Subject: Clamshell grabs for road-rail excavators

We maintain the state railway's track and will tender for hydraulic clamshell digging grabs with exchangeable shells. Crews dig fouled ballast out between the sleepers at night, in rain and stone dust. With the other authorities in the purchase, expect 200 grabs a year.

The grab works in a clear gap of 390 mm between sleepers. Closed, it must lift out between rails 1,435 mm apart. We want at least 100 litres a bite, 50 kN at the lips as they meet, and closing within 2 s. The rated load is 3 t, because crews also grip and lift old timber and concrete. It must turn without end, at 20 rpm or more and with at least 1.2 kN m, and hang plumb with the arm tilted up to 40° either way.

Grab and adapter may weigh 1,100 kg. Hanging closed, the lowest point may be 3.3 m below the lower hitch pin, or it will not clear our wagons.

It goes on a symmetrical S60 quick hitch: 60 mm pins at 480 mm centres, hitch 340 mm wide. The excavator gives 350 bar at 115 L/min for the shells and 320 bar at 12 L/min for turning, through four flat-face couplings to ISO 16028, size 19. There is no electrical supply.

One fitter must be able to change shells beside the track with hand tools, without opening an oil line. A shell should last 100,000 bites at full force. The load must not drop if a hose fails.

Bids above €20,000 each, with one pair of shells, will struggle. We know you as a steel fabrication and machining shop that buys its castings in and can grind round and flat surfaces, but no other profiles.

**Design reasoning**

**What the track allows**

The grab digs with its narrow side along the track and opens parallel to the sleepers. I make the shells 320 mm wide. Pin heads and grease nipples bring the lower part to 340 mm, which leaves 25 mm a side in the 390 mm gap.

With the width fixed, capacity must come from length. Closed, the shells span 1,300 mm. Filled to the shoulders of their sides they hold 0.185 m² × 0.304 m × 2 = 112 L.

Load cases:

- **Bite:** 50 kN at the lips, 690 mm below the hinges, asks 34.5 kN m of each shell.
- **Jam:** a stone stops one shell while both rams push.
- **Lift:** 3 t plus about 0.67 t below the lower swing is 36 kN. I double it to 72 kN for snatching.

**Main choices**

| Choice | Taken | Alternative | Why it loses |
|---|---|---|---|
| Closing stroke | Two upright rams push the shells shut | Rams pull them shut | A 90 mm bore on a 50 mm rod pulls 154 kN, or 43 kN at the lips; 50 kN needs a 100 mm bore |
| Keeping the shells together | Timing link | Flow divider | A 3% error on 222 mm of stroke is 7 mm, and 3.5 times that at the lip |
| Rotator's place | Inside the column | Above it | Adds 320 mm: 3.32 m against 3.3 m |
| Rotator's drive | Direct vane motor | Slewing ring and pinion | Motor and teeth lie outside the column, among falling stones |
| Shell holder | One casting, used on both sides | Weldment | Many plates and fatigue-loaded welds, 400 times a year; the price decides |

**Closing force**

Each ram acts 192 mm from its hinge when shut. An 80 mm bore gives 176 kN and 49 kN at the lips, just short. A 90 mm bore gives 35 MPa × 6,362 mm² = 223 kN, so 42.8 kN m and 62 kN at the lips. Both rams take 2.8 L, or 1.5 s at 115 L/min. As a column 784 mm long, the 50 mm rod alone buckles at about 1,015 kN, 4.5 times the push.

Fully open, the lever falls to 98 mm and the lip force to 31 kN. The brief sets no force there; whether that starts a bite in fouled ballast is to be tested.

**When a stone jams one shell**

The link then carries one ram's whole moment: 42.8 kN m / 93.7 mm = 457 kN. That decides its 50 mm thickness and 50 mm pins. Pin bending is 228 kN × 26 mm / 12,100 mm³ = 490 MPa, so the pins are heat-treated 42CrMo4. The notch of the grease hole at mid-pin is still to be worked in. The lugs wrap half of each holder's hub to spread the weld.

**Turning inside the column**

The column is a box of 274 × 260 mm in 10 mm plate, light for the mass limit and wide enough for a 212 mm rotator. It carries no hook: a plate flat against its wall would be no lifting point, yet crews would sling loads from it. Eight vanes run in a two-lobed track. Torque is 32 MPa × 68 mm × (72² − 65²) mm² = 2.09 kN m. After friction I rate it at 1.4 kN m. One turn takes 0.41 L, so 12 L/min gives 29 rpm less leakage; I count on 23. At full oil torque the shaft's 46 mm square sees about 105 MPa.

We cannot grind the track's profile, so it is milled to size in 450 HB plate and polished.

The shaft stands still and the column turns round it. Five rotary seals part four oil galleries, so the grab turns without end and no hose twists. The thrust bearing carries 71 kN of doubled load and 40 kN of oil force (32 MPa on the step from 60 to 45 mm). It is rated at 160 kN.

**Hanging plumb**

Two 60 mm pins at right angles let the grab swing 45° each way. Gravity centres it. Doubled load gives 39 MPa beside the eye's boss and about 70 MPa in the hanger's 120 mm box beam.

**Changing shells beside the track**

Each shell's cross tube sits in an open saddle and one pin locks its lug, 140 mm away. At full bite that pin carries 62 kN × 495 / 140 = 219 kN, or 70 MPa in double shear at 45 mm. If that shell jams, the link adds the other ram's moment and the shear rises to about 150 MPa. Bending governs: if each boss bears over 25 mm, 235 kN × 27 mm / 8,710 mm³ = 730 MPa, above the 650 MPa yield of 42CrMo4 at this size. Cones on the holder and a bevel on the lug draw a shell in from 20 mm aside. The saddle does not hold an unpinned shell, so shells are changed standing on a support, not drawn yet.

**Materials and processes**

| Pieces | Material | Process | What it asks of the shape |
|---|---|---|---|
| Column, hanger, adapter | S355 | Cut, bend, weld, then bore | Identical column halves, bevelled butt edges |
| Shell plates, cutting edges | Wear steel 450 HB | Cut, bend, weld | Wide bend radius |
| Holders | Cast steel | Sand cast, bored | 3° draft, rounded cores, drained pockets |
| Timing link, its lugs | Wear steel 450 HB | Cut, bored | Flat outlines |
| Pins, rotator shaft | 42CrMo4 | Turned, hardened, ground | Round seats |
| Steel bushes, rotor | 16MnCr5 | Machined, case hardened | Round bores and flat slots, finished by grinding |
| Rotator body, end cover, glands | Ductile iron | Turned, drilled | Grooves open to the bore |
| Barrels; rods | S355; 42CrMo4 | Honed; ground and chromed | Bevelled weld ends |

None of these needs dear tooling at 200 a year. Teeth, seals, thrust bearing, check valve, couplings, hoses and screws are bought. Three bolt-on teeth interleave, one on the right and two on the left.

**Oil and hoses**

Four hoses run from the adapter's couplings to the rotator's head, where a tube guard shields their elbows. One pilot-operated check valve on the column's front holds the shells shut. Four short hoses go on to the rams; the closing pair has a steel spiral.

**Assembly and service**

1. Weld and bore the frames, paint them and press in the bushes.
2. Build the rotator on its shaft, lower it through the top flange and screw it down.
3. Seat and pin the shells in their holders, join the holders by their link, then shim them and pin them to the column.
4. Fit the rams, eye, hanger, adapter and hoses.
5. Grease, bleed and test.

The hinges, rod eyes and swings are greased from outside. The link's nipples lie inside the column's foot; reaching them is to be tested. The rotator's nipple is reached through the column's rear window.

**Check against the brief**

| Target | Verdict |
|---|---|
| 390 mm sleeper gap | Met: 340 mm |
| Lift out between rails, closed | Met: 1,300 mm against 1,435 mm |
| 100 L | Met: 112 L, heaped at 45° up to the sides' shoulders |
| 50 kN as the lips meet | Met by calculation: 62 kN |
| Closed in 2 s | Met at full flow: 1.5 s |
| 3 t | Calculated with doubled load; proof load to be tested |
| 1.2 kN m, 20 rpm | 1.4 kN m and 23 rpm expected; to be tested |
| Plumb at 40° | Met: 45° |
| 1,100 kg | Met by estimate: 932 kg |
| 3.3 m | Met: 3.0 m |
| S60 hitch, couplings, no electrics | Met: 60 mm pins at 480 mm, 341 mm between collars for the 340 mm hitch; four ISO 16028 nipples, size 19; nothing electric |
| Shell change by one fitter | No oil line opened; handling to be tested |
| 100,000 bites | Not shown: 150,000 is a bare estimate; the stress range at the neck's weld is to be worked out before release, then tested |
| Rain and stone dust | Wipers, dirt seal and drains are drawn; their life in dust is to be tested |
| No drop if a hose fails | **Missed** for the two short closing hoses, which lie after the valve |
| €20,000 | Not costed, which must be done before the bid; the common holder casting, cut plate and milled track serve it, a second valve adds to it |

Weak spots that stay open:

- Fully open, the tooth tips stand 1.64 m apart. Between the rails the driver must start part open, which the buyer has yet to be asked about; at 50° they are 1.16 m apart, and the thicker part of the teeth clears the rails too.
- My budget was 817 kg. Holders and shells alone take 323 kg.
- The weld at each shell's neck governs its life. It has a 40 mm blend and a ground toe, and is the first place to inspect.
- The milled track will wear sooner than a hardened and ground one; how soon is to be tested.
- The rear ram hoses bend close to their 65 mm limit with the shells open; their tightest bend is to be worked out before release.

**To change before release**

The model that follows may not be released, nor any grab built to lift, until two changes are drawn:

- A pilot-operated check valve must sit directly on each barrel's closing port, in place of the one on the column, so that no burst hose drops the load. The price is a second valve and pilot lines; the room for them beside the column is to be worked out.
- The change pin must grow to 50 mm, with its lug and bosses, for about 530 MPa in a jam.

design.py (build123d, millimetres) builds the pieces and their assembly, and ends with product, the parts list, where each made piece names the folder of its shop programs. Its other words: bodies: what moves as one, the first standing still; joins: how the copies of a body hold; joints: a tree, each at 0 in the pose drawn; stops: copies that meet at the end of a range; loops: pins that close a linkage; followers: pushed along until they touch; springs: their two ends; cables: drawn only; order: each copy with the way it comes from, and how far; show: about six seconds of the product at work; stands: false if it is held, hung or bolted down; mounted: what a wall, door or bench holds; part_of: the larger machine; digs: goes into the ground; carries: the load of its use; yearly: how many are made in a year; spec: the ratings, loads, sizes and flows of such a product; drives: what moves each axis; tools: tool points with their payload. Part 1 of 4:

FILE: design.py
"""Hydraulic clamshell grab with exchangeable railway shells, vane rotator, hanger and quick-hitch adapter."""

from itertools import accumulate
from math import acos, asin, atan2, cos, degrees, dist, pi, radians, sin, sqrt, tan
from typing import NamedTuple

from build123d import *


class Drilling(NamedTuple):
    """A drilled hole, with its thread (diameter, pitch, depth), its countersink, and whether it is reamed."""
    at: tuple
    along: tuple
    d: float
    depth: float
    thread: tuple = ()
    sink: float = 0
    reamed: bool = False


class Groove(NamedTuple):
    """A turned groove: its floor's diameter, its middle and its width."""
    d: float
    z: float
    width: float


def polar(r, angle, centre=(0, 0)):
    return centre[0] + r * cos(radians(angle)), centre[1] + r * sin(radians(angle))


def minus(a, b):
    return tuple(p - q for p, q in zip(a, b))


def tapped(at, along, size, depth, through=False):
    """A tapped hole; a blind one is drilled three pitches deeper than its thread."""
    d, pitch = size
    core = round(d - pitch, 1) if d < 15 else int(4 * (d - pitch)) / 4
    return Drilling(at, along, core, depth if through else depth + 3 * pitch, (d, pitch, depth))


PX, NX, PY, NY, PZ, NZ = (1, 0, 0), (-1, 0, 0), (0, 1, 0), (0, -1, 0), (0, 0, 1), (0, 0, -1)

# Threads: diameter and pitch
M6, M8, M10, M12, M16 = (6, 1), (8, 1.25), (10, 1.5), (12, 1.75), (16, 2)
NIPPLE_THREAD, PLUG_THREAD, RAM_PORT, CARTRIDGE_THREAD = (10, 1), (16, 1.5), (18, 1.5), (33, 2)
G12, G34 = (20.96, 1.814), (26.44, 1.814)  # ISO 228 pipe threads

# Fits and weld gaps; a pressed bush closes in by up to its interference, which each play allows for
PRESS, PIN_PLAY, WELD_GAP, DRILL_POINT = 0.08, 0.2, 0.3, 118
ROOT_FACE, SINGLE_BEVEL, VEE_BEVEL = 2, 45, 30  # what is left square of a butt weld's edge, and its bevel if one or both edges have one

# Linkage: x and z of the right half, from the hinge line
HINGE_HEIGHT, OPENING, SWING = 793, 72, 45
HINGE, EAR_PIN, ROD_PIN, LOCK_PIN, NECK = (155, 0), (267, 737), (353, -42), (416, -137), (288, -195)
RAM_LENGTH = dist(EAR_PIN, ROD_PIN)
RAM_LEAN = degrees(atan2(ROD_PIN[0] - EAR_PIN[0], EAR_PIN[1] - ROD_PIN[1]))
LEVER, LEVER_ANGLE = dist(HINGE, ROD_PIN), degrees(atan2(ROD_PIN[1], ROD_PIN[0] - HINGE[0]))
RAM_TRAVEL = RAM_LENGTH - dist(EAR_PIN, polar(LEVER, LEVER_ANGLE + OPENING, HINGE))
LUG_RADIUS, LEFT_LUG_ANGLE = 125, -8
RIGHT_LUG_ANGLE = LEFT_LUG_ANGLE + 180 - OPENING  # the shells stand alike shut, half open and open
LINK_RIGHT, LINK_LEFT = polar(LUG_RADIUS, RIGHT_LUG_ANGLE, HINGE), polar(LUG_RADIUS, LEFT_LUG_ANGLE, (-HINGE[0], 0))
LINK_LENGTH, LINK_ANGLE = dist(LINK_LEFT, LINK_RIGHT), degrees(atan2(*minus(LINK_RIGHT, LINK_LEFT)[::-1]))
FLANGE_Z, LOWER_SWING_Z, UPPER_SWING_Z, HEAD_TURN = 810, 1150, 1790, -5

# Pins and bushes: bore, outside, length
AXLE_D, RAM_PIN_D, LOCK_PIN_D, LINK_PIN_D = 60, 50, 45, 50
AXLE_BUSH, BARREL_BUSH, ROD_BUSH, LINK_BUSH = (AXLE_D, 72, 30), (RAM_PIN_D, 60, 128), (RAM_PIN_D, 60, 36), (LINK_PIN_D, 60, 50)
AXLE_KEY, HINGE_PIN_TURN = (8, 12), 115  # a round key under each retainer, half in the pin and half in its seat
KEY_SEAT_DEPTH = AXLE_KEY[1] + 0.5
RETAINER_D, RETAINER_T, RETAINER_ROOM, RETAINER_SCREW_R, NIPPLE_ROOM = 76, 8, 78, 21, 18
SHIM_D, SHIM_T, GREASE_WAY = 100, 2.5, 9  # shims are picked for 1 mm of end float
SPIGOT_D, FLAG_T = 30, 10
EAR_FLAG, EAR_FLAG_ANGLE = [(0, 0, 45), (76, 0, 19)], 206
LINK_FLAG, LINK_FLAG_ANGLE = [(0, 0, 33), (50, 0, 15)], 236
ROD_FLAG_R, ROD_FLAG_TAB = 41, (63, 42)
LOCK_FLAG, LOCK_FLAG_T, LOCK_HEAD, LOCK_SPIGOT_D, PEG_D = [(0, 0, 30), (0, 37, 15)], 8, (46, 20), 24, 10
LOCK_TAIL_D, LOCK_PIN_TAIL, LINCHPIN_D, LINCHPIN_LENGTH, LINCHPIN_OUT = 32, 16, 8, 42, 4.5  # head and linchpin lie on milled seats

# Shell
SHELL_WIDTH, SIDE_T, BACK_T, SEAM_GAP = 320, 8, 8, 0.75
SHELL_INSIDE = SHELL_WIDTH - 2 * SIDE_T
LIP_Z, EDGE_SLOPE, EDGE_WIDTH, EDGE_T, LIP_LAND, BEVEL_ANGLE = -690, 13.7, 200, 20, 5, 20
LIP = (LIP_LAND * sin(radians(EDGE_SLOPE)), LIP_Z)
BEVEL_RUN = (EDGE_T - LIP_LAND) / tan(radians(BEVEL_ANGLE))
SIDE_STEP, BELLY_RUN, BELLY_R, BELLY_TURN, TIP_RUN = 4, 515, 450, 29, 203
BELLY_TANGENT = BELLY_R * tan(radians(BELLY_TURN / 2))
BACK_R = BELLY_R - (EDGE_T - SIDE_STEP)
BACK_LEGS, RIM_WIDTH = (BELLY_RUN - BELLY_TANGENT - EDGE_WIDTH, 83), 60
NECK_R, NECK_BLEND, SIDE_TOP, SHOULDER_Z, SEAM_TOP, SIDE_HOLE = 72, 40, -151, -275, -295, (39, -401, 20)
TUBE_D, TUBE_BORE, SHELL_LUG_T, SHELL_LUG_R, SHELL_LUG_WRAP, SHELL_LUG_BAND = 150, 135, 50, 36, (-48, 168), 15
SHELL_LUG_LEAD, TUBE_DISC_T, TUBE_DISC_Y, TUBE_DISC_VENT = 8, 15, 120, 20
TOOTH_WIDTH, TOOTH_RIB, TOOTH_SEAT, TOOTH_CHANNEL, TOOTH_BOLTS = 76, 38, 18, 36, (58, 93, 128)
LEFT_TEETH, RIGHT_TEETH = [side * (SHELL_WIDTH - TOOTH_WIDTH) / 2 for side in (-1, 1)], [0]
TOOTH = [(156, 0, 3), (-52, 0, 30), (-159, -60, 3), (-154, -69, 3), (-35, -56, 60), (8, -TOOTH_RIB, 40), (98, -TOOTH_RIB, 40), (156, -TOOTH_SEAT - 3, 6)]
TOOTH_BOLT_HEAD, TOOTH_NUT_T = 30, 16.4  # each bolt is drawn to 110 kN, more than the 83 kN that a bite at the tip asks of the first

# Shell holder: x and z from its hinge; half widths
HOLDER_HALF, HOLDER_RECESS, HOLDER_DRAFT, HOLDER_EDGE, HOLDER_FILLET = 165, 150, 3, 3, 4
H_ROD, H_LOCK, H_SADDLE = (minus(p, HINGE) for p in (ROD_PIN, LOCK_PIN, NECK))
HOLDER_BACK = [(205, -20, 35), (140, 80, -58)]
HOLDER_OUTLINE = [(0, 0, 74), (-10, -140, -60), (76, -126, 11), (*H_SADDLE, -72), (200, -250, 12), (219, -233, 18), (286, -135, 23), *HOLDER_BACK]
ROD_FLAG_NOTCH = ROD_FLAG_TAB[1] / 2 + 2
RECESS = [(150, 70), (150, H_ROD[1] + ROD_FLAG_NOTCH, 3), (132, H_ROD[1] + ROD_FLAG_NOTCH, 4), (132, H_ROD[1] - ROD_FLAG_NOTCH, 4), (150, H_ROD[1] - ROD_FLAG_NOTCH, 6),
          (166, -90, 20), (222, -125, 70), (231, -200, 100), (231, -300), (360, -300), (360, 70)]
SADDLE_D, SADDLE_ENTRY = TUBE_D + 0.4, 220
CAVITY_HALF, HUB_D, HUB_CORE_D, HUB_CORE_HALF = 92, 96, 66, 65
CAVITY = [(-90, 90, 20), (-90, -280, 20), (*polar(222, SADDLE_ENTRY, H_LOCK), 39), (*H_LOCK, 40), (*H_ROD, 41), (150, 22, -20), (110, 90, 20)]
ROD_GAP_HALF, ROD_MOUTH_HALF, ROD_MOUTH_FLOOR, ROD_BOSS_D, LOCK_BOSS_D = 46, 57, -80, 88, 86
LOCK_GAP_HALF = SHELL_LUG_T / 2 + 2
LOCK_BOSS_FACE, LOCK_BOSS_LEAD = 60, 11  # with the lug's bevel, these cones draw a shell in from 20 mm aside
LANE_HALF, LANE_R, LANE_SWEEP = 46, SHELL_LUG_R + 1.5, 30  # the lug's way in and out, round the hinge
LANE_MOUTH = (150, -300, 213, -235)  # the lane's wall ends blunt
FEED_RIB = [(262, -84, 19), (284, -94, 15)]  # it ties the two cheeks, and feeds the lower one as the casting freezes
SLOT, SLOT_OUTLINE = (106, 142), [(-120, 120, 10), (-120, -170, 10), (54, -170, 10), (54, -98, 25), (124, -88, 30), (124, 120, 10)]
POCKET_T, POCKET = 30, [(100, -8, 16), (100, -85, 14), (*H_SADDLE, -89), (214, -128, 10), (*H_LOCK, -37), (249, -80, 10), (*H_ROD, -39), (150, -2, 10)]
DRAIN_AT, DRAIN_D = (208, -132), 16  # rain leaves each pocket at its lowest point, into the open room between the cheeks
JIG_HOLE = (77, -3)
# The linkage bears one ram's whole moment, 460 kN in the link, when a shell is jammed.
LINK_T, LINK_EYE_R, LINK_WAIST, LINK_WAIST_R, LINK_GAP = LINK_BUSH[2], 44, 56, 150, 1
LINK_LUG_T, LINK_LUG_R, LINK_LUG_WRAP, LINK_LUG_HEEL = 25, 41, 88, 8

# Carrier
COLUMN_X, COLUMN_Y, COLUMN_T, COLUMN_BEND_R = 137, 130, 10, 20
FLANGE_T, FLANGE_R, FLANGE_WING, FLANGE_BORE, FLANGE_PCD = 25, 178, (212, 90), 218, 300
COLUMN_FOOT, COLUMN_TOP, SIDE_FOOT, FOOT_TOP = 375, FLANGE_Z - FLANGE_T, 175, 82
WINDOW_HALF, WINDOW_FLOOR = 47, 644
DIAPHRAGM_T, DIAPHRAGM_Z, DIAPHRAGM_WINDOW = 8, 412, (176, 116)  # it backs the wall at the ears' tails
LOBES, LOBE_R, LOBE_HOLE = [(153, 251), (153, 339)], 26, 16
SIGHT_HOLE, PANEL, PANEL_Z, PANEL_DEPTH = (60, 110, 32), (180, 32), 187, 2
TYPE_PLATE, TYPE_PLATE_AT = (126, 54, 1), (-25, 117)
CLAMP_HOLES = [(TYPE_PLATE_AT[0] + x, TYPE_PLATE_AT[1] + 15) for x in (-50, 50)]  # under the type plate
FOOT_T, FOOT_Y, FOOT_R, ARCH = 30, 139, 72, (0, -190, -157)
EAR_T, EAR_Y, EAR_R = 20, 85, 62
RIB_T, RIB_X, RIB = 12, 50, [(0, 0), (44, 0, 3), (50, 72, 20), (8, 112, 4), (0, 112)]
DEFLECTOR_T, DEFLECTOR_R, DEFLECTOR_SLOPE, DEFLECTOR_LEG, DEFLECTOR_DEPTH, DEFLECTOR_Z = 10, 20, 42, 104, (48, 20), 592
STOP_T, STOP_SPAN = 25, (168, 218)

# Ram: z from the barrel's pin, or from the rod's pin
BORE, BARREL_D, ROD_D, STROKE = 90, 110, 50, 250
HEAD_TOP, HEAD_END, HEAD_SPIGOT, HEAD_PORT_Z, OIL_WAY = 54, -75, -83, -54, 10
PISTON_LENGTH, PISTON_SEAT, ROD_THREAD = 45, (37, 14), (36, 2)
ROD_SHOULDER = 412  # with the shells off, both pistons meet their glands 2 degrees past shut
GLAND_NOSE = HEAD_SPIGOT - PISTON_LENGTH - STROKE
BARREL_END, GLAND_END, GLAND_THREAD, GLAND_THREAD_TOP = -454, -468, (95, 2), -422
PORT_Z, PORT_FLAT, PORT_BOSS = GLAND_NOSE - 7, 52.5, (30, 16)
EYE_WIDTH, EYE_R, EYE_NECK, EYE_TOP, ROD_SPIGOT = 76, 44, 62, 70, (12, 10)
GUARD_SCREWS = [(x, 43) for x in (-17, 17)]  # two in each tab keep the guard from turning
GUARD_T, GUARD_HALF, GUARD_WEB, GUARD_BEND_R, GUARD_SPAN = 6, 64, 78, 10, (108, 385)
GUARD_EDGE, GUARD_TAB_R, GUARD_CRANK, GUARD_CRANK_Z, GUARD_HOLE = [(4, 200), (6, GUARD_SPAN[1])], 34, 40, 58, (345, 12)

# Rotator: z from the carrier's flange
COVER_D, COVER_T, COVER_PILOT, COVER_SPIGOT, COVER_RECESS, COVER_BORE = 350, 35, -4, -11, (196, 33), 135
COVER_LIP = (123, -3)  # it backs the thrust bearing's washer over its whole width
BODY_D, BODY_FLAT, BODY_FLAT_END, BODY_END, CHAMBER_D, CHAMBER_FLOOR, JOURNAL_FLOOR = 212, 94, -184, -204, 155.2, -57, -182
THRUST_BEARING = (120, 155, 25)  # 81124, rated 160 kN; it bears 35 kN of grab and load and at most 40 kN of oil
NUT_TOP, NUT_T, NUT_D, NUT_THREAD = COVER_SPIGOT - THRUST_BEARING[2], 19, 153, (110, 2)
HEAD_D, HEAD_FOOT, HEAD_FACE, HEAD_FLAT, HEAD_FLAT_FOOT, SUPPLY_Z = 200, 38, 105, 96, 46, 68
# The shaft is sealed at its throat above the motor and at its tail below, and both its ends lie in the open air.
NECK_D, JOURNAL_D, THROAT_D, DRIVE_D, SQUARE, TAIL_D = THRUST_BEARING[0], 105, 60, 58, 46, 45
NECK_PLAY, END_FLOAT, SEAL_LEAD, SHAFT_BORE = 0.16, 0.25, (3, 4), (50, -140)
GREASE_Z, GREASE_GROOVE = -44, (10, 1.2)
ROTARY_SEAL = (11, 4.2)  # what its groove adds to the shaft's diameter, and its width
ROTARY_GROOVES = [Groove(JOURNAL_D + ROTARY_SEAL[0], z, ROTARY_SEAL[1]) for z in (-78, -104, -130, -150, -170)]
GALLERIES = {line: Groove(JOURNAL_D + 2 * depth, (upper.z + lower.z) / 2, width) for (line, depth, width), upper, lower
             in zip((("open", 7, 10), ("close", 7, 10), ("left", 4, 6), ("right", 4, 6)), ROTARY_GROOVES, ROTARY_GROOVES[1:])}
SHAFT_SEAL_GROOVE, LEAK_GROOVE = Groove(JOURNAL_D + 8, -63, 5), Groove(JOURNAL_D + 5, -69.5, 3)  # oil that weeps is led out below the grease's seal
THROAT_GROOVE, TAIL_GROOVE = Groove(THROAT_D + ROTARY_SEAL[0], JOURNAL_FLOOR - 8, ROTARY_SEAL[1]), Groove(TAIL_D + ROTARY_SEAL[0], -39, ROTARY_SEAL[1])
SUPPLY = {"close": (-74, G34), "open": (-106, G34), "left": (-135, G12), "right": (-45, G12)}  # each port's angle and thread
MAIN_WAY, TURN_WAY, PILOT_WAY, WAIST = 14, 8, 6, (1.2, 2.5)  # oil ways; depth and ramp of the waist round each one's mouth
RISER_R, JOURNAL_END, SQUARE_TOP = 40, JOURNAL_FLOOR + 3, BODY_END + 0.5
# Eight vanes, and four dwells as long as their pitch: one vane seals on each dwell, while those on the ramps carry no pressure.
VANE_COUNT, ROTOR_D, LAND_D, LOBE_D, MOTOR_T, MOTOR_PLAY, VANE_PLAY = 8, 129, 130, 144, 68, 0.03, 0.06
VANE_PITCH = 360 / VANE_COUNT
LAND_ANGLE, LOBE_BLEND = VANE_PITCH / 2, 48
MOTOR_END = BODY_END - MOTOR_T
MOTOR_D, END_COVER_T, TIE_R, TIE_HOLE, TIE_SINK, TIE_HEAD_DEPTH, TIE_LENGTH = BODY_D, 50, 90, 17, 25, 38, 300
TAIL_END = MOTOR_END - END_COVER_T + 1
TIE_BOLTS, MOTOR_DOWELS = [polar(TIE_R, 60 * k) for k in range(6)], [polar(88, a) for a in (90, 270)]
BODY_FLATS = [30 + 60 * k for k in range(6)]  # between the tie bolts
MOTOR_PORT_R, MOTOR_PORT_D, PORT_ANGLE, KIDNEY_R, KIDNEY_REACH, KIDNEY_DEPTH = 66, 8, BODY_FLATS[0], 5, 68, 3
MOTOR_PORTS = {"left": (PORT_ANGLE, 180 + PORT_ANGLE), "right": (-PORT_ANGLE, 180 - PORT_ANGLE)}
FACE_SEAL_R, FACE_GROOVE = 77.5, (3.4, 1.9)
VANE_T, VANE_LENGTH, VANE_TIP_R, SLOT_ROOT_R, SLOT_ROOT_D = 8, 19, 12, 47.5, 9  # each slot ends in a round hole
VANE_ANGLES = [LAND_ANGLE - HEAD_TURN + VANE_PITCH * k for k in range(VANE_COUNT)]
VANE_LIFT, VANE_IN = (LOBE_D - LAND_D) / 2, LAND_D / 2 - VANE_LENGTH
VANE_LIFTS = [VANE_LIFT if k % 4 in (1, 2) else 0 for k in range(VANE_COUNT)]  # as drawn, each stands at the end of a dwell
SPRING_D, SPRING_WIRE, SPRING_COILS, SPRING_FREE, SPRING_POCKET = 5, 0.6, 20, 28.5, (5.5, 14)
SPRING_SEAT = round(SLOT_ROOT_R - sqrt(SLOT_ROOT_D**2 - SPRING_D**2) / 2, 2)
SPRING_PRESSED = VANE_IN + SPRING_POCKET[1] - SPRING_SEAT
FLANGE_SCREWS = [polar(FLANGE_PCD / 2, 22.5 + 45 * k) for k in range(8)]
EYE_SCREWS, EYE_DOWELS = [polar(80, 30 + 60 * k) for k in range(6)], [(-76, 0), (76, 0)]
BLOCK_HALF, BLOCK_T, BLOCK_TOP, BLOCK_OIL = 45, 82, -38, 58
OUTLET_AT, OUTLET_ANGLE = (24, -148), 38
BLOCK_SCREWS = [(x, z) for x in (-27, 27) for z in (-74, -111)]
TEE_TOP, INLET_SLOPE, BLOCK_RECESS = -58, 10, (21, 1.9)
CARTRIDGE_STEPS = [(31, 44), (29, 73), (27, 88)]  # diameter and depth of the cavity's pilot, valve and load chambers

# Eye and hose guard
EYE_BASE_T, EYE_LUG_T, EYE_LUG_FOOT, EYE_LUG_R, EYE_BOSS = 20, 40, 40, 78, (110, 118)
GUSSET_T, GUSSET_FOOT, GUSSET_TOP = 25, 58, 38  # they take the excavator's side push
EYE_RISE = LOWER_SWING_Z - FLANGE_Z - HEAD_FACE - EYE_BASE_T
RAIL_D, RAIL_WALL, RAIL_R, RAIL_FOOT_T = 35, 4, 60, 10
RAIL_HALF = [(110, 75), (228, -20), (228, -172), (113, -286)]
RAIL = [*RAIL_HALF, *((-x, y) for x, y in RAIL_HALF[::-1])]
RAIL_FOOT = [(54, -58, 10), (92, -58, 20), (190, 28, 10), (105, 98, 10), (54, 58, 10)]  # clear of the lug's weld

# Hanger and adapter: z from the upper swing
BEAM, BEAM_LENGTH, BEAM_Z, BEAM_CAP_T = (120, 8, 16), 570, -350, 6
HANGER_EAR_T, HANGER_EAR_R = 25, 70
HANGER_EAR = [(78, 120, 150), (150, 240, 20), (150, 335, 8)]
HANGER_BOSS = (95, 35)
HANGER_CHEEK_T, HANGER_CHEEK_X, HANGER_CHEEK_R, HANGER_CHEEK_HEEL = 40, 205, 92, (110, -385, 25)
HUB_COLLAR, HUB_SPIGOT_D, HUB_END, HANGER_TUBE = (165, 40), 120, 262, (140, 8)
RING_GROOVE = (2, 4)  # depth and width of the two grooves round each hub's collar and each boss
CHEEK_T, CHEEK_X, BOSS_D, BOSS_OUT, BOSS_SPIGOT_D = 15, 263, 150, 30, 100
HITCH_PIN_D, HITCH_CENTRES, HITCH_WIDTH = 60, 480, 340  # symmetrical quick hitch S60
FIRST_HITCH_PIN, HITCH_SLOPE, HITCH_PIN_OUT, HITCH_COLLAR_D = (35, 420), 70, 10, 90
HITCH_PINS = [FIRST_HITCH_PIN, polar(HITCH_CENTRES, HITCH_SLOPE, FIRST_HITCH_PIN)]
CHEEK = [(0, 0, 88), (290, 480, 60), (380, 860, 70), (*HITCH_PINS[1], 75), (*HITCH_PINS[0], 65)]
WEB_T, WEB_Y, WEB_SPAN = 12, 100, (110, 335)
COUPLINGS = {"open": (110, 265), "close": (205, 285), "left": (0, 265), "right": (205, 200)}
BULKHEAD_STUD, BULKHEAD_HOLE, BULKHEAD_SPANNER, BULKHEAD_NUT_T, NIPPLE_SOCKET = 42, 27, 36, 10, 16

# Fittings: thread, stud, spanner, tube, reach, rise, ferrule
LARGE_ELBOW, SMALL_ELBOW, RAM_ELBOW = (G34, 14, 32, 22, 120, 100, 38), (G12, 12, 27, 15, 90, 100, 27), (RAM_PORT, 11, 24, 15, 34, 85, 27)
HOSE_END_LENGTH, COUPLING_LENGTH, RAM_HOSE_D, WRAP_WIRE, WRAP_PITCH = 78, 70, 21, 4, 13


# ---- Sketches and cuts that several pieces share

def chain(spots):
    """The face inside a closed run of arcs (start, middle, end) and points, joined by straight lines."""
    edges = []
    for here, after in zip(spots, spots[1:] + spots[:1]):
        if len(here) == 3:
            edges.append(Edge.make_three_point_arc(*here))
        if dist(here[-1], after[0]) > 1e-6:
            edges.append(Edge.make_line(here[-1], after[0]))
    face = Face(Wire(edges))
    return face if face.normal_at().Z > 0 else -face


def corner(before, here, after, r):
    """Start, middle and end of the arc that rounds a corner."""
    a, b = (atan2(p[1] - here[1], p[0] - here[0]) for p in (before, after))
    half = atan2(sin(b - a), cos(b - a)) / 2
    run = r / tan(abs(half))
    return polar(run, degrees(a), here), polar(r / sin(abs(half)) - r, degrees(a + half), here), polar(run, degrees(b), here)


def rounded(corners):
    """A polygon; a third number rounds that corner."""
    return chain([corner(corners[k - 1], c, corners[(k + 1) % len(corners)], c[2]) if len(c) > 2 else (c,) for k, c in enumerate(corners)])


def tangent(a, b):
    """The outward direction of the line that touches two circles (x, y, r), the metal on its left."""
    return degrees(atan2(b[1] - a[1], b[0] - a[0]) - acos((a[2] - b[2]) / dist(a[:2], b[:2])))


def belt(circles, grow=0):
    """An outline of arcs (x, y, r) and their tangents, anticlockwise; a negative radius is hollow, 0 a sharp corner."""
    circles, spots = [(x, y, r + grow) for x, y, r in circles], []
    for k, (x, y, r) in enumerate(circles):
        start, end = tangent(circles[k - 1], circles[k]), tangent(circles[k], circles[(k + 1) % len(circles)])
        sweep = (end - start) % 360 if r > 0 else -((start - end) % 360)
        spots.append(tuple(polar(r, start + part * sweep, (x, y)) for part in (0, 0.5, 1)) if r else ((x, y),))
    return chain(spots)


def mirrored(half):
    """The corners of a right half, then those of the left."""
    return [*half, *((-c[0], *c[1:]) for c in half[::-1] if c[0])]


def strip(t, start, heading, moves):
    """The section of a bent strip, t thick to the left: moves are lengths, and bends as (angle, inside radius)."""
    right, left = [(start,)], [(polar(t, heading + 90, start),)]
    for move in moves:
        here = right[-1][-1]
        if isinstance(move, tuple):
            angle, r = move
            r = r + t if angle > 0 else -r
            centre = polar(r, heading + 90, here)
            for side, radius in ((right, r), (left, r - t)):
                side.append(tuple(polar(radius, heading - 90 + part * angle, centre) for part in (0, 0.5, 1)))
            heading += angle
        else:
            right.append((polar(move, heading, here),))
            left.append((polar(t, heading + 90, right[-1][0]),))
    return chain(right + [spot[::-1] for spot in left[::-1]])


def steps(*lengths, chamfer=1, inside=False):
    """A turned contour (d, z) from lengths (d, from, to); its ends and its shoulders' edges are chamfered."""
    way, rows = -1 if inside else 1, []
    for k, (d, start, end) in enumerate(lengths):
        before = way * (d - lengths[k - 1][0]) > 2 * chamfer if k else True
        after = way * (d - lengths[k + 1][0]) > 2 * chamfer if k + 1 < len(lengths) else True
        rows += [(d - 2 * way * chamfer, start), (d, start + chamfer)] if before and chamfer else [(d, start)]
        rows += [(d, end - chamfer), (d - 2 * way * chamfer, end)] if after and chamfer else [(d, end)]
    return rows


def turned(outside, inside=None):
    """The half section between two turned contours, ready to revolve about Z."""
    inside = inside or [(0, outside[0][1]), (0, outside[-1][1])]
    return Plane.XZ * chain([((d / 2, z),) for d, z in [*outside, *inside[::-1]]])


def ring(outside, inside, start, end):
    return turned([(outside, start), (outside, end)], [(inside, start), (inside, end)])


def groove(grooves, surface):
    """Turns grooves into the surface of that diameter."""
    for g in grooves:
        clear = surface + (2 if g.d < surface else -2)
        revolve(ring(max(g.d, clear), min(g.d, clear), g.z - g.width / 2, g.z + g.width / 2), mode=Mode.SUBTRACT)


def drill(holes):
    """Drills, countersinks and taps."""
    for h in holes:
        mouth = h.thread[0] if h.thread else h.d
        rows = [(h.sink, -2), (h.sink, 0), (mouth, (h.sink - mouth) / 2)] if h.sink else [(mouth, -2)]
        rows += [(mouth, h.thread[2]), (h.d, h.thread[2])] if h.thread else []
        point = h.d / 2 / tan(radians(DRILL_POINT / 2))
        section = turned([*rows, (h.d, h.depth), (0, h.depth + point)], [(0, -2)])
        revolve(Plane(h.at, z_dir=h.along) * section, Axis(h.at, h.along), mode=Mode.SUBTRACT)


def bore(centres, d, start, end, chamfer=0):
    """A round hole along Z at each centre, with a lead-in at both mouths."""
    for x, y in centres:
        revolve(Pos(x, y) * turned(steps((d, start, end), chamfer=chamfer, inside=True)), Axis((x, y, 0), PZ), mode=Mode.SUBTRACT)


def disc(d, centre=(0, 0), z=0):
    return Pos(*centre, z) * Face(Wire.make_circle(d / 2))


def hexagon(across_flats, z=0):
    return Pos(0, 0, z) * rounded([polar(across_flats / sqrt(3), 60 * k) for k in range(6)])


def oblong(x0, y0, x1, y1, r=0):
    return rounded([(*c, r) if r else c for c in ((x0, y0), (x1, y0), (x1, y1), (x0, y1))])


def weld_bevel(plane, at, t, angle):
    """Bevels the end of a wall that runs along the plane's X up to at, on its face at Y = 0; the wall is t thick toward Y."""
    depth = t - ROOT_FACE
    extrude(plane * rounded([(at, 0), (at, depth), (at - depth * tan(radians(angle)), 0)]), 500, both=True, mode=Mode.SUBTRACT)


def key_outline(turn=0):
    """The seat of an axle's key, open toward the bore."""
    return belt([(*polar(r, 90 + turn), AXLE_KEY[0] / 2 + 0.1) for r in (AXLE_D / 2, AXLE_D / 2 - AXLE_KEY[0])])


# ---- Shells

def on_edge(s, n):
    """The point s along the cutting edge from its lip, and n above its underside."""
    return polar(n, EDGE_SLOPE + 90, polar(s, EDGE_SLOPE, LIP))


def make_shell_side():
    belly = on_edge(BELLY_RUN, SIDE_STEP)
    seat = [on_edge(BEVEL_RUN, EDGE_T), on_edge(EDGE_WIDTH, EDGE_T), on_edge(EDGE_WIDTH, SIDE_STEP)]
    toe = (SEAM_GAP, on_edge(0, LIP_LAND + 1)[1])
    tip = polar(TIP_RUN, EDGE_SLOPE + BELLY_TURN, belly)
    with BuildPart() as side:
        extrude(rounded([toe, *seat, (*belly, BELLY_R), (*tip, 3), (500, SHOULDER_Z, 90), (NECK[0] + 28, SHOULDER_Z, 10), (NECK[0] + 62, NECK[1] - 35), NECK,
                         (NECK[0] - 30, SIDE_TOP), (104, SIDE_TOP, 45), (SEAM_GAP, SEAM_TOP)]), SIDE_T)
        extrude(disc(2 * NECK_R, NECK), SIDE_T)
        fillet(side.edges().filter_by(Axis.Z).sort_by_distance((NECK[0] - NECK_R, SIDE_TOP, 0))[0], NECK_BLEND)
        bore([SIDE_HOLE[:2]], SIDE_HOLE[2], 0, SIDE_T)
    return side.part


def make_shell_back():
    with BuildPart() as back:
        extrude(Plane.XZ * strip(BACK_T, (0, 0), 0, [BACK_LEGS[0], (BELLY_TURN, BACK_R), BACK_LEGS[1]]), SHELL_INSIDE / 2, both=True)
    return back.part


def make_shell_rim():
    with BuildPart() as rim:
        extrude(oblong(0, -SHELL_INSIDE / 2, RIM_WIDTH, SHELL_INSIDE / 2), BACK_T)
    return rim.part


def tooth_holes(teeth):
    return [Drilling((s, y, EDGE_T), NZ, 17, EDGE_T, sink=TOOTH_BOLT_HEAD) for y in teeth for s in TOOTH_BOLTS]


def cutting_edge(teeth):
    with BuildPart() as edge:
        extrude(Plane.XZ * rounded([(0, 0), (EDGE_WIDTH, 0), (EDGE_WIDTH, EDGE_T), (BEVEL_RUN, EDGE_T), (0, LIP_LAND)]), SHELL_WIDTH / 2, both=True)
        drill(tooth_holes(teeth))
    return edge.part


def make_left_cutting_edge():
    return cutting_edge(LEFT_TEETH)


def make_right_cutting_edge():
    return cutting_edge(RIGHT_TEETH)


TUBE_CONTOUR = steps((TUBE_D, 0, SHELL_INSIDE), chamfer=(TUBE_D - TUBE_BORE) / 2 - ROOT_FACE)  # bevelled, as the sides' necks leave no land for a fillet


def make_shell_tube():
    with BuildPart() as tube:
        revolve(turned(TUBE_CONTOUR, [(TUBE_BORE, 0), (TUBE_BORE, SHELL_INSIDE)]))
    return tube.part


def make_tube_disc():
    """It keeps the tube round under the saddle's horn."""
    with BuildPart() as plate:
        revolve(ring(TUBE_BORE - WELD_GAP, TUBE_DISC_VENT, 0, TUBE_DISC_T))
    return plate.part


def lug_outline(seat_d, wrap, *circles):
    """A lug that wraps a round seat about the origin between two angles, and reaches along +X."""
    with BuildSketch() as lug:
        add(belt([(*polar(seat_d / 2, wrap[0]), 0), *circles, (*polar(seat_d / 2, wrap[1]), 0)]))
        Circle(seat_d / 2, mode=Mode.SUBTRACT)
    return lug.sketch


SHELL_LUG_REACH, SHELL_LUG_BAND_R = dist(NECK, LOCK_PIN), TUBE_D / 2 + SHELL_LUG_BAND
SHELL_LUG_BEVEL = [(SHELL_LUG_REACH, 0, SHELL_LUG_R), (0, 0, SHELL_LUG_BAND_R + SHELL_LUG_LEAD + 2)]  # full at the nose, it runs out toward the band


def make_shell_lug():
    """Its band spreads the digging moment over more than half of the tube; its bevelled nose finds the gap between the holder's bosses."""
    band, lead = SHELL_LUG_BAND_R, SHELL_LUG_LEAD
    with BuildPart() as lug:
        extrude(lug_outline(TUBE_D + WELD_GAP, SHELL_LUG_WRAP, SHELL_LUG_BEVEL[0], (0, 0, band), (*polar(band - 7, SHELL_LUG_WRAP[1] - 8), 8)), SHELL_LUG_T)
        levels = [(-1, -lead - 1), (lead + 2, 2), (SHELL_LUG_T - lead - 2, 2), (SHELL_LUG_T + 1, -lead - 1)]
        loft([Pos(0, 0, z) * belt(SHELL_LUG_BEVEL, grow) for z, grow in levels], ruled=True, mode=Mode.INTERSECT)
        bore([(SHELL_LUG_REACH, 0)], LOCK_PIN_D, 0, SHELL_LUG_T, 1)
    return lug.part


def make_tooth():
    """The nuts lie in a channel between its two ribs."""
    half = TOOTH_CHANNEL / 2
    with BuildPart() as tooth:
        extrude(Plane.XZ * rounded(TOOTH), TOOTH_WIDTH / 2, both=True)
        chamfer(tooth.edges().group_by(Axis.Y)[0] + tooth.edges().group_by(Axis.Y)[-1], 2)
        extrude(Pos(0, 0, -TOOTH_SEAT) * belt([(TOOTH_BOLTS[0], 0, half), (EDGE_WIDTH, 0, half)]), -TOOTH_RIB, mode=Mode.SUBTRACT)
        bore([(s, 0) for s in TOOTH_BOLTS], 17, -TOOTH_SEAT, 0)
    return tooth.part


# ---- Shell holders and timing link

def holder_growth(y):
    """How far the casting's draft stands out at y from the parting."""
    return (HOLDER_HALF - y) * tan(radians(HOLDER_DRAFT))


def holder_skin():
    """The holder's outside: drafted from the parting, with the recess for the pins' flags."""
    levels = [(0, holder_growth(0)), (HOLDER_HALF - HOLDER_EDGE, holder_growth(HOLDER_HALF - HOLDER_EDGE)), (HOLDER_HALF, -HOLDER_EDGE)]
    with BuildPart() as skin:
        loft([Pos(0, 0, y) * belt(HOLDER_OUTLINE, grow) for y, grow in levels], ruled=True)
        extrude(Pos(0, 0, HOLDER_RECESS) * rounded(RECESS), HOLDER_HALF, mode=Mode.SUBTRACT)
        mirror(about=Plane.XY)
    return skin.part


def pillow(outline, half, r):
    """A core's prism with its two faces' edges rounded."""
    prism = Solid.extrude(Pos(0, 0, -half) * outline, (0, 0, 2 * half))
    return prism.fillet(r, [edge for face in prism.faces().filter_by(Axis.Z) for edge in face.edges()])


def lane_outline():
    """What the shell's lug sweeps as the holder swings off a shell that lies on the ground."""
    reach, start = dist((0, 0), H_LOCK), degrees(atan2(H_LOCK[1], H_LOCK[0]))
    end = start - LANE_SWEEP
    return chain([tuple(polar(reach + LANE_R, a) for a in (end, (start + end) / 2, start)), tuple(polar(LANE_R, start + a, H_LOCK) for a in (0, 90, 180)),
                  tuple(polar(reach - LANE_R, a) for a in (start, (start + end) / 2, end)), tuple(polar(LANE_R, end + a, polar(reach, end)) for a in (180, 270, 360))])


LOCK_BOSS = [(LOCK_BOSS_FACE, LOCK_GAP_HALF), (LOCK_BOSS_D, LOCK_GAP_HALF + LOCK_BOSS_LEAD), (LOCK_BOSS_D, CAVITY_HALF)]


def holder_rooms():
    """What the cores leave open: the room for lugs and rod eye round the hub, the slots for the carrier's feet, and a drained pocket behind each."""
    with BuildPart() as rooms:
        add(pillow(belt(CAVITY), CAVITY_HALF, HOLDER_FILLET))
        add(pillow(disc(SADDLE_D + 10, H_SADDLE), CAVITY_HALF, HOLDER_FILLET))
        add(pillow(oblong(100, ROD_MOUTH_FLOOR, 340, 90, 10), ROD_MOUTH_HALF, HOLDER_FILLET))
        extrude(belt(FEED_RIB), CAVITY_HALF, both=True, mode=Mode.SUBTRACT)
        add(pillow(lane_outline(), LANE_HALF, HOLDER_FILLET))
        add(pillow(oblong(*LANE_MOUTH, 10), LANE_HALF, HOLDER_FILLET))
        extrude(disc(HUB_D), CAVITY_HALF, both=True, mode=Mode.SUBTRACT)
        for side in (-1, 1):
            extrude(disc(ROD_BOSS_D, H_ROD, side * ROD_GAP_HALF), side * (CAVITY_HALF - ROD_GAP_HALF), mode=Mode.SUBTRACT)
            revolve(Pos(*H_LOCK) * turned([(d, side * z) for d, z in LOCK_BOSS]), Axis((*H_LOCK, 0), PZ), mode=Mode.SUBTRACT)
            add(Pos(0, 0, side * sum(SLOT) / 2) * pillow(rounded(SLOT_OUTLINE), (SLOT[1] - SLOT[0]) / 2, HOLDER_FILLET))
            add(Pos(0, 0, side * (SLOT[0] + POCKET_T / 2)) * pillow(belt(POCKET), POCKET_T / 2, HOLDER_FILLET))
            extrude(disc(DRAIN_D, DRAIN_AT, side * CAVITY_HALF), side * (SLOT[0] + POCKET_T / 2 - CAVITY_HALF))
    return rooms.part


def saddle_outline():
    return belt([(*H_SADDLE, SADDLE_D / 2), (*polar(60, SADDLE_ENTRY, H_SADDLE), SADDLE_D / 2)])


PEG_AT = (H_LOCK[0], H_LOCK[1] + LOCK_FLAG[1][1])


def holder_holes(side):
    return [Drilling((*PEG_AT, side * HOLDER_RECESS), (0, 0, -side), PEG_D + 0.5, 14), tapped((*JIG_HOLE, side * HOLDER_HALF), (0, 0, -side), M12, HOLDER_HALF - SLOT[1], through=True)]


def make_shell_holder():
    seat = HOLDER_HALF - RETAINER_T
    with BuildPart() as holder:
        add(holder_skin())
        add(holder_rooms(), mode=Mode.SUBTRACT)
        extrude(disc(HUB_CORE_D), HUB_CORE_HALF, both=True, mode=Mode.SUBTRACT)
        extrude(saddle_outline(), HOLDER_HALF, both=True, mode=Mode.SUBTRACT)
        bore([(0, 0)], AXLE_D, -seat, seat, 1)
        bore([H_ROD], RAM_PIN_D, -HOLDER_RECESS, HOLDER_RECESS, 1)
        bore([H_LOCK], LOCK_PIN_D, -HOLDER_RECESS, HOLDER_RECESS, 1)
        for side in (-1, 1):
            extrude(disc(RETAINER_ROOM, z=side * seat), side * RETAINER_T, mode=Mode.SUBTRACT)
            extrude(Pos(0, 0, side * seat) * key_outline(HINGE_PIN_TURN), -side * KEY_SEAT_DEPTH, mode=Mode.SUBTRACT)
            drill(holder_holes(side))
    return holder.part


LINK_BOLT = polar(LINK_FLAG[1][0], LINK_FLAG_ANGLE, (LUG_RADIUS, 0))
LINK_LUG_HOLES = [tapped((*LINK_BOLT, LINK_LUG_T), NZ, M10, LINK_LUG_T, through=True)]


def make_link_lug():
    """It is welded round half of the hub."""
    lower, upper = ((*polar(HUB_D / 2 + LINK_LUG_HEEL, side * (LINK_LUG_WRAP - 9)), LINK_LUG_HEEL) for side in (-1, 1))
    with BuildPart() as lug:
        extrude(lug_outline(HUB_D, (-LINK_LUG_WRAP, LINK_LUG_WRAP), lower, (*LINK_BOLT, 22), (LUG_RADIUS, 0, LINK_LUG_R), upper), LINK_LUG_T)
        bore([(LUG_RADIUS, 0)], LINK_PIN_D, 0, LINK_LUG_T, 1)
        drill(LINK_LUG_HOLES)
    return lug.part


def make_timing_link():
    """Its waist clears the lugs' welds."""
    below, above = ((LINK_LENGTH / 2, side * (LINK_WAIST / 2 + LINK_WAIST_R), -LINK_WAIST_R) for side in (-1, 1))
    with BuildPart() as link:
        extrude(belt([(0, 0, LINK_EYE_R), below, (LINK_LENGTH, 0, LINK_EYE_R), above]), LINK_T)
        bore([(0, 0), (LINK_LENGTH, 0)], LINK_BUSH[1], 0, LINK_T, 1)
    return link.part


# ---- Pins, flags and bushes

def bush_contours(inside, outside, length):
    """Outside, bore and grease groove."""
    return steps((outside + PRESS, 0, length)), steps((inside, 0, length), inside=True), [Groove(inside + 3, length / 2, 6)]


def bush(size):
    outside, inside, grease = bush_contours(*size)
    with BuildPart() as sleeve:
        revolve(turned(outside, inside))
        groove(grease, size[0])
    return sleeve.part


def make_axle_bush():
    return bush(AXLE_BUSH)


def make_barrel_bush():
    return bush(BARREL_BUSH)


def make_rod_bush():
    return bush(ROD_BUSH)


def make_link_bush():
    return bush(LINK_BUSH)


# Axles: half length, and where the bushes' middles lie
HINGE_AXLE = (HOLDER_HALF - RETAINER_T, FOOT_Y - FOOT_T / 2)
LOWER_AXLE = (BEAM[0] / 2 + HANGER_BOSS[1], (EYE_BOSS[1] - AXLE_BUSH[2]) / 2)
UPPER_AXLE = (CHEEK_X + CHEEK_T + BOSS_OUT, HUB_END - AXLE_BUSH[2] / 2)


def grease_holes(end, way, bush_at, d, outlet=PY):
    """From a nipple in the pin's end to the middle of its bush; the outlet is five diameters deep, within reach of a deburring tool."""
    return [Drilling((0, 0, end), (0, 0, way), GREASE_WAY, abs(end - bush_at) + 3, (*NIPPLE_THREAD, 9)), Drilling((outlet[0] * d / 2, outlet[1] * d / 2, bush_at), minus((0, 0, 0), outlet), d / 10, d / 2)]


def axle_contour(half):
    return steps((AXLE_D - PIN_PLAY, -half, half), chamfer=2)


def axle_holes(half, bush_at):
    return [hole for side in (-1, 1) for hole in (*grease_holes(side * half, -side, side * bush_at, AXLE_D), *(tapped((x, 0, side * half), (0, 0, -side), M8, 15) for x in (-RETAINER_SCREW_R, RETAINER_SCREW_R)))]


def axle(half, bush_at):
    with BuildPart() as pin:
        revolve(turned(axle_contour(half)))
        drill(axle_holes(half, bush_at))
        for side in (-1, 1):
            extrude(disc(AXLE_KEY[0], (0, AXLE_D / 2), side * half), -side * AXLE_KEY[1], mode=Mode.SUBTRACT)
            with Locations((0, AXLE_D / 2, side * (half - AXLE_KEY[1]))):
                Sphere(AXLE_KEY[0] / 2, mode=Mode.SUBTRACT)
    return pin.part


def make_hinge_pin():
    return axle(*HINGE_AXLE)


def make_lower_swing_pin():
    return axle(*LOWER_AXLE)


def make_upper_swing_pin():
    return axle(*UPPER_AXLE)


RETAINER_HOLES = [Drilling((x, 0, RETAINER_T), NZ, 9, RETAINER_T, sink=17.92) for x in (-RETAINER_SCREW_R, RETAINER_SCREW_R)]


def make_retainer():
    with BuildPart() as retainer:
        revolve(ring(RETAINER_D, NIPPLE_ROOM, 0, RETAINER_T))
        drill(RETAINER_HOLES)
    return retainer.part


def make_shim():
    with BuildPart() as shim:
        revolve(ring(SHIM_D, AXLE_D + 0.6, 0, SHIM_T))
    return shim.part


# Flagged pins: z = 0 under the flag
LINK_PIN_HALF = LINK_T / 2 + LINK_GAP + LINK_LUG_T
EAR_PIN_CONTOUR = steps((RAM_PIN_D - PIN_PLAY, -2 * EAR_Y - 2, 0), (SPIGOT_D, 0, FLAG_T))
EAR_PIN_HOLES = grease_holes(FLAG_T, -1, -EAR_Y, RAM_PIN_D, outlet=PX)  # the flag is welded on in line with the outlet, which then lies across the ram's push
LINK_PIN_CONTOUR = steps((LINK_PIN_D - PIN_PLAY, -2 * LINK_PIN_HALF, 0), (SPIGOT_D, 0, FLAG_T))
LINK_PIN_HOLES = grease_holes(FLAG_T, -1, -LINK_PIN_HALF, LINK_PIN_D)
ROD_PIN_CONTOUR = steps((RAM_PIN_D - PIN_PLAY, -2 * HOLDER_RECESS, 0), (SPIGOT_D, 0, FLAG_T))
ROD_PIN_HOLES = [tapped((0, 0, -2 * HOLDER_RECESS), PZ, M12, 24)]
LOCK_PIN_CONTOUR = steps((LOCK_TAIL_D, -2 * HOLDER_RECESS - LOCK_PIN_TAIL, -2 * HOLDER_RECESS), (LOCK_PIN_D - 2 * PIN_PLAY, -2 * HOLDER_RECESS, 0), (LOCK_SPIGOT_D, 0, LOCK_HEAD[1] - 2), chamfer=2)
LINCHPIN_Z = -2 * HOLDER_RECESS - LINCHPIN_OUT
LOCK_PIN_HOLES = [tapped((0, 0, LOCK_HEAD[1] - 2), NZ, M12, 25), Drilling((0, LOCK_TAIL_D / 2, LINCHPIN_Z), NY, LINCHPIN_D + 0.2, LOCK_TAIL_D)]  # the thread takes the puller


def pin(contour, holes):
    with BuildPart() as shank:
        revolve(turned(contour))
        drill(holes)
    return shank.part


def make_ear_pin():
    return pin(EAR_PIN_CONTOUR, EAR_PIN_HOLES)


def make_link_pin():
    return pin(LINK_PIN_CONTOUR, LINK_PIN_HOLES)


def make_rod_pin():
    return pin(ROD_PIN_CONTOUR, ROD_PIN_HOLES)


def make_change_pin():
    return pin(LOCK_PIN_CONTOUR, LOCK_PIN_HOLES)


def flag(outline, bolt_hole):
    with BuildPart() as plate:
        extrude(belt(outline), FLAG_T)
        bore([(0, 0)], SPIGOT_D + WELD_GAP, 0, FLAG_T)
        bore([outline[1][:2]], bolt_hole, 0, FLAG_T)
    return plate.part


def make_ear_flag():
    return flag(EAR_FLAG, 13.5)


def make_link_flag():
    return flag(LINK_FLAG, 11)


def make_rod_flag():
    with BuildPart() as plate:
        extrude(disc(2 * ROD_FLAG_R), FLAG_T)
        extrude(oblong(-ROD_FLAG_TAB[0], -ROD_FLAG_TAB[1] / 2, 0, ROD_FLAG_TAB[1] / 2, 5), FLAG_T)
        bore([(0, 0)], SPIGOT_D + WELD_GAP, 0, FLAG_T)
    return plate.part


ROD_WASHER_HOLES = [Drilling((0, 0, FLAG_T), NZ, 13.5, FLAG_T, sink=26.88)]


def make_rod_pin_washer():
    with BuildPart() as washer:
        extrude(disc(RETAINER_D), FLAG_T)
        drill(ROD_WASHER_HOLES)
    return washer.part


LOCK_HEAD_HOLES = [Drilling((0, 0, LOCK_HEAD[1]), NZ, LOCK_SPIGOT_D + 0.25, LOCK_HEAD[1]), Drilling((*LOCK_FLAG[1][:2], LOCK_FLAG_T), NZ, PEG_D, LOCK_FLAG_T, reamed=True)]


def make_change_pin_head():
    with BuildPart() as head:
        extrude(belt(LOCK_FLAG), LOCK_FLAG_T)
        extrude(disc(LOCK_HEAD[0]), LOCK_HEAD[1])
        drill(LOCK_HEAD_HOLES)
    return head.part


# ---- Carrier

COLUMN_BEND = COLUMN_BEND_R + COLUMN_T

COLUMN_WEB, COLUMN_LEG = 2 * (COLUMN_X - COLUMN_BEND), COLUMN_Y - COLUMN_BEND


def window_outline():
    return oblong(-WINDOW_HALF, WINDOW_FLOOR - COLUMN_FOOT, WINDOW_HALF, COLUMN_TOP, 10)


def panel_outline():
    return oblong(-PANEL[0] / 2, PANEL_Z - PANEL[1] / 2, PANEL[0] / 2, PANEL_Z + PANEL[1] / 2, 6)


def make_column_half():
    section = strip(COLUMN_T, (-COLUMN_X, COLUMN_Y), -90, [COLUMN_LEG, (90, COLUMN_BEND_R), COLUMN_WEB, (90, COLUMN_BEND_R), COLUMN_LEG])
    with BuildPart() as half:
        extrude(Plane.XZ * section, COLUMN_TOP - COLUMN_FOOT, dir=PY)
        extrude(window_outline(), COLUMN_T, mode=Mode.SUBTRACT)
        for side in (-1, 1):
            weld_bevel(Plane((side * COLUMN_X, 0, 0), x_dir=PZ, z_dir=(0, -side, 0)), COLUMN_Y, COLUMN_T, VEE_BEVEL)
    return half.part


def make_diaphragm():
    x, y = COLUMN_X - COLUMN_T - WELD_GAP / 2, COLUMN_Y - COLUMN_T - WELD_GAP / 2
    with BuildPart() as plate:
        with BuildSketch():
            RectangleRounded(2 * x, 2 * y, COLUMN_BEND_R)
            RectangleRounded(*DIAPHRAGM_WINDOW, 40, mode=Mode.SUBTRACT)
        extrude(amount=DIAPHRAGM_T)
    return plate.part


def make_lobed_plate():
    (x, low), (_, high) = LOBES
    tip = x + LOBE_R
    half = [(x - 3, FOOT_TOP), (x - 3, 185, 30), (tip, 222, 20), (tip, low + LOBE_R - 2, 24), (x + 2, low + LOBE_R + 6, 8), (x + 2, high - LOBE_R - 6, 8),
            (tip, high - LOBE_R + 2, 24), (tip, high + LOBE_R + 2, 26), (COLUMN_X - 8, high + LOBE_R + 4, 5), (COLUMN_X - 12, COLUMN_FOOT)]
    with BuildPart() as plate:
        extrude(rounded(mirrored(half)), COLUMN_T)
        bore([(side * x, z) for x, z in LOBES for side in (-1, 1)], LOBE_HOLE, 0, COLUMN_T)
        bore([SIGHT_HOLE[:2]], SIGHT_HOLE[2], 0, COLUMN_T)
        bore(CLAMP_HOLES, 6.6, 0, COLUMN_T)
        extrude(Pos(0, 0, COLUMN_T) * panel_outline(), -PANEL_DEPTH, mode=Mode.SUBTRACT)
        weld_bevel(Plane.YZ, COLUMN_FOOT, COLUMN_T, SINGLE_BEVEL)
        weld_bevel(Plane((0, 0, 0), x_dir=NY, z_dir=NX), -FOOT_TOP, COLUMN_T, SINGLE_BEVEL)  # welded through on to the foot plate, under a fillet on each side
    return plate.part


def make_column_side():
    with BuildPart() as plate:
        extrude(oblong(COLUMN_T - COLUMN_Y, SIDE_FOOT, COLUMN_Y - COLUMN_T, COLUMN_FOOT), COLUMN_T)
        weld_bevel(Plane.YZ, COLUMN_FOOT, COLUMN_T, SINGLE_BEVEL)
    return plate.part


FOOT_BORES = [(side * HINGE[0], 0) for side in (-1, 1)]


def make_foot_plate():
    shoulder = (HINGE[0] - 20, FOOT_TOP - 20, 20)
    with BuildPart() as foot:
        extrude(belt([(-HINGE[0], 0, FOOT_R), ARCH, (HINGE[0], 0, FOOT_R), (HINGE[0] - 2, *shoulder[1:]), (2 - HINGE[0], *shoulder[1:])]), FOOT_T)
        bore(FOOT_BORES, AXLE_BUSH[1], 0, FOOT_T, 1)
    return foot.part


EAR_HOLES = [tapped((*polar(EAR_FLAG[1][0], EAR_FLAG_ANGLE), EAR_T), NZ, M12, EAR_T, through=True)]


def make_ear():
    root, top = COLUMN_X - EAR_PIN[0], COLUMN_TOP - EAR_PIN[1]
    with BuildPart() as ear:
        extrude(belt([(root, top, 0), (root, -328, 0), (root + 12, -318, 10), (root + 302, -298, -280), (0, 0, EAR_R), (-52, top + 12, -12)]), EAR_T)
        bore([(0, 0)], RAM_PIN_D, 0, EAR_T, 1)
        drill(EAR_HOLES)
    return ear.part


FLANGE_HOLES = [tapped((x, y, 0), NZ, M16, FLANGE_T, through=True) for x, y in FLANGE_SCREWS]


def make_top_flange():
    with BuildPart() as flange:
        extrude(disc(2 * FLANGE_R), -FLANGE_T)
        extrude(oblong(-FLANGE_WING[0], -FLANGE_WING[1], *FLANGE_WING, 12), -FLANGE_T)
        bore([(0, 0)], FLANGE_BORE, -FLANGE_T, 0)
        drill(FLANGE_HOLES)
    return flange.part


def make_rib():
    with BuildPart() as rib:
        extrude(rounded(RIB), RIB_T)
    return rib.part


def make_deflector():
    """A roof that turns stones away from the valve block; the bend's axis is Y."""
    deep, shallow = DEFLECTOR_DEPTH
    outside = DEFLECTOR_R + DEFLECTOR_T
    with BuildPart() as roof:
        for turn, way in ((0, -1), (-2 * DEFLECTOR_SLOPE, 1)):
            leg = rounded([(0, 0), (way * DEFLECTOR_LEG, 0), (way * DEFLECTOR_LEG, shallow, 5), (0, deep)])
            extrude(Pos(0, 0, outside) * Rot(0, turn, 0) * Pos(0, 0, -outside) * leg, DEFLECTOR_T)
        extrude(Plane.XZ * strip(DEFLECTOR_T, (0, 0), 0, [(2 * DEFLECTOR_SLOPE, DEFLECTOR_R)]), deep, dir=PY)
    return roof.part


def stop_face(reach):
    """The point of the holder's back, reach along it from the hinge, when the shell is open."""
    back, hollow = ((x, y, r + holder_growth(COLUMN_Y - COLUMN_T - STOP_T)) for x, y, r in HOLDER_BACK)
    out = tangent(back, hollow)
    height = back[0] * cos(radians(out)) + back[1] * sin(radians(out)) + back[2]
    return polar(reach, out + OPENING - 90, polar(height, out + OPENING, HINGE))


def make_stop():
    low, high = map(stop_face, STOP_SPAN)
    with BuildPart() as stop:
        extrude(rounded([(COLUMN_X, SIDE_FOOT + 2), (COLUMN_X + 22, SIDE_FOOT + 2, 10), (*low, 4), (*high, 4), (COLUMN_X, 240)]), STOP_T)
    return stop.part


def make_type_plate():
    with BuildPart() as plate:
        with BuildSketch():
            RectangleRounded(*TYPE_PLATE[:2], 3)
        extrude(amount=TYPE_PLATE[2])
    return plate.part


# ---- Rams

# Barrel and head meet in a 60 degree vee over the spigot, which backs the weld's root.
BARREL_ROOT_D = BORE + 2 * ROOT_FACE
BARREL_VEE = round((BARREL_D - BARREL_ROOT_D) / 2 * tan(radians(VEE_BEVEL)), 1)
BARREL_OUTSIDE = [*steps((BARREL_D, BARREL_END, HEAD_END))[:2], (BARREL_D, HEAD_END - BARREL_VEE), (BARREL_ROOT_D, HEAD_END)]
BARREL_INSIDE = [(GLAND_THREAD[0] + 2, BARREL_END), (GLAND_THREAD[0], BARREL_END + 1), (GLAND_THREAD[0], GLAND_THREAD_TOP + 2), (BORE + 2.8, GLAND_THREAD_TOP + 2), (BORE, GLAND_THREAD_TOP + 7), (BORE, HEAD_END)]
BARREL_RELIEF = [Groove(GLAND_THREAD[0] + 0.5, GLAND_THREAD_TOP - 0.5, 5)]
BARREL_FLAT_LENGTH = PORT_BOSS[0] + 10
BARREL_HOLES = [Drilling((-PORT_FLAT, 0, PORT_Z), PX, OIL_WAY, 10)]
GLAND_LOCK = tapped((-BARREL_D / 2, 0, BARREL_END + 16), PX, M6, 9, through=True)


def make_barrel():
    with BuildPart() as barrel:
        revolve(turned(BARREL_OUTSIDE, BARREL_INSIDE))
        groove(BARREL_RELIEF, BORE + 2)
        extrude(Pos(0, 0, PORT_Z) * oblong(-BARREL_D, -BARREL_D, -PORT_FLAT, BARREL_D), BARREL_FLAT_LENGTH / 2, both=True, mode=Mode.SUBTRACT)
        drill([*BARREL_HOLES, GLAND_LOCK])
    return barrel.part


HEAD_CONTOUR = [*steps((BORE - 0.2, HEAD_SPIGOT, HEAD_END))[:2], (BORE - 0.2, HEAD_END), (BARREL_ROOT_D, HEAD_END), (BARREL_D, HEAD_END + BARREL_VEE), (BARREL_D, 28), (92, 46), (62, HEAD_TOP)]
HEAD_HOLES = [Drilling((0, 0, HEAD_SPIGOT), PZ, OIL_WAY, HEAD_PORT_Z - HEAD_SPIGOT + 4), Drilling((-PORT_FLAT, 0, HEAD_PORT_Z), PX, OIL_WAY, PORT_FLAT), tapped((-PORT_FLAT, 0, HEAD_PORT_Z), PX, RAM_PORT, 14)]
HEAD_FLAT_LENGTH = 32


def make_barrel_head():
    with BuildPart() as head:
        revolve(turned(HEAD_CONTOUR))
        extrude(Plane.XZ * disc(BARREL_BUSH[1]), BARREL_D, both=True, mode=Mode.SUBTRACT)
        extrude(Pos(0, 0, HEAD_PORT_Z) * oblong(-BARREL_D, -BARREL_D, -PORT_FLAT, BARREL_D), HEAD_FLAT_LENGTH / 2, both=True, mode=Mode.SUBTRACT)
        drill(HEAD_HOLES)
    return head.part


PORT_BOSS_CONTOUR = steps((PORT_BOSS[0], 0, PORT_BOSS[1]))
PORT_BOSS_HOLES = [tapped((0, 0, PORT_BOSS[1]), NZ, RAM_PORT, PORT_BOSS[1], through=True)]


def make_port_boss():
    return pin(PORT_BOSS_CONTOUR, PORT_BOSS_HOLES)


GLAND_OUTSIDE = steps((BARREL_D, GLAND_END, BARREL_END), (GLAND_THREAD[0], BARREL_END, GLAND_THREAD_TOP), (BORE - 0.1, GLAND_THREAD_TOP, GLAND_NOSE - 14), (BORE - 14, GLAND_NOSE - 14, GLAND_NOSE))
GLAND_INSIDE = steps((ROD_D + 0.5, GLAND_END, GLAND_NOSE), inside=True)
GLAND_RELIEF, GLAND_RING_GROOVE = Groove(GLAND_THREAD[0] - 3, BARREL_END + 2, 4), Groove(BORE - 5.6, GLAND_NOSE - 21, 6)
BACKUP_T = 1.4
ROD_BAND_GROOVE, WIPER_GROOVE = Groove(ROD_D + 3, GLAND_NOSE - 16, 20), Groove(ROD_D + 8, GLAND_END + 4.5, 5)
WIPER_MOUTH = Groove(ROD_D + 5.5, GLAND_END + 1, 4)  # with the groove, a housing to ISO 6195 type A
ROD_SEAL_GROOVES = [Groove(ROD_D + 10, GLAND_NOSE - z, 8) for z in (42, 62)]
GLAND_HOLES = [Drilling((*polar(43, a), GLAND_END), PZ, 8, 8) for a in (90, 270)]  # for a face spanner


def make_backup_ring():
    with BuildPart() as backup:
        revolve(ring(BORE - 0.02, GLAND_RING_GROOVE.d, 0, BACKUP_T))
    return backup.part


def make_gland():
    with BuildPart() as gland:
        revolve(turned(GLAND_OUTSIDE, GLAND_INSIDE))
        groove([GLAND_RELIEF, GLAND_RING_GROOVE], GLAND_THREAD[0])
        groove([ROD_BAND_GROOVE, *ROD_SEAL_GROOVES, WIPER_GROOVE, WIPER_MOUTH], ROD_D)
        drill(GLAND_HOLES)
    return gland.part
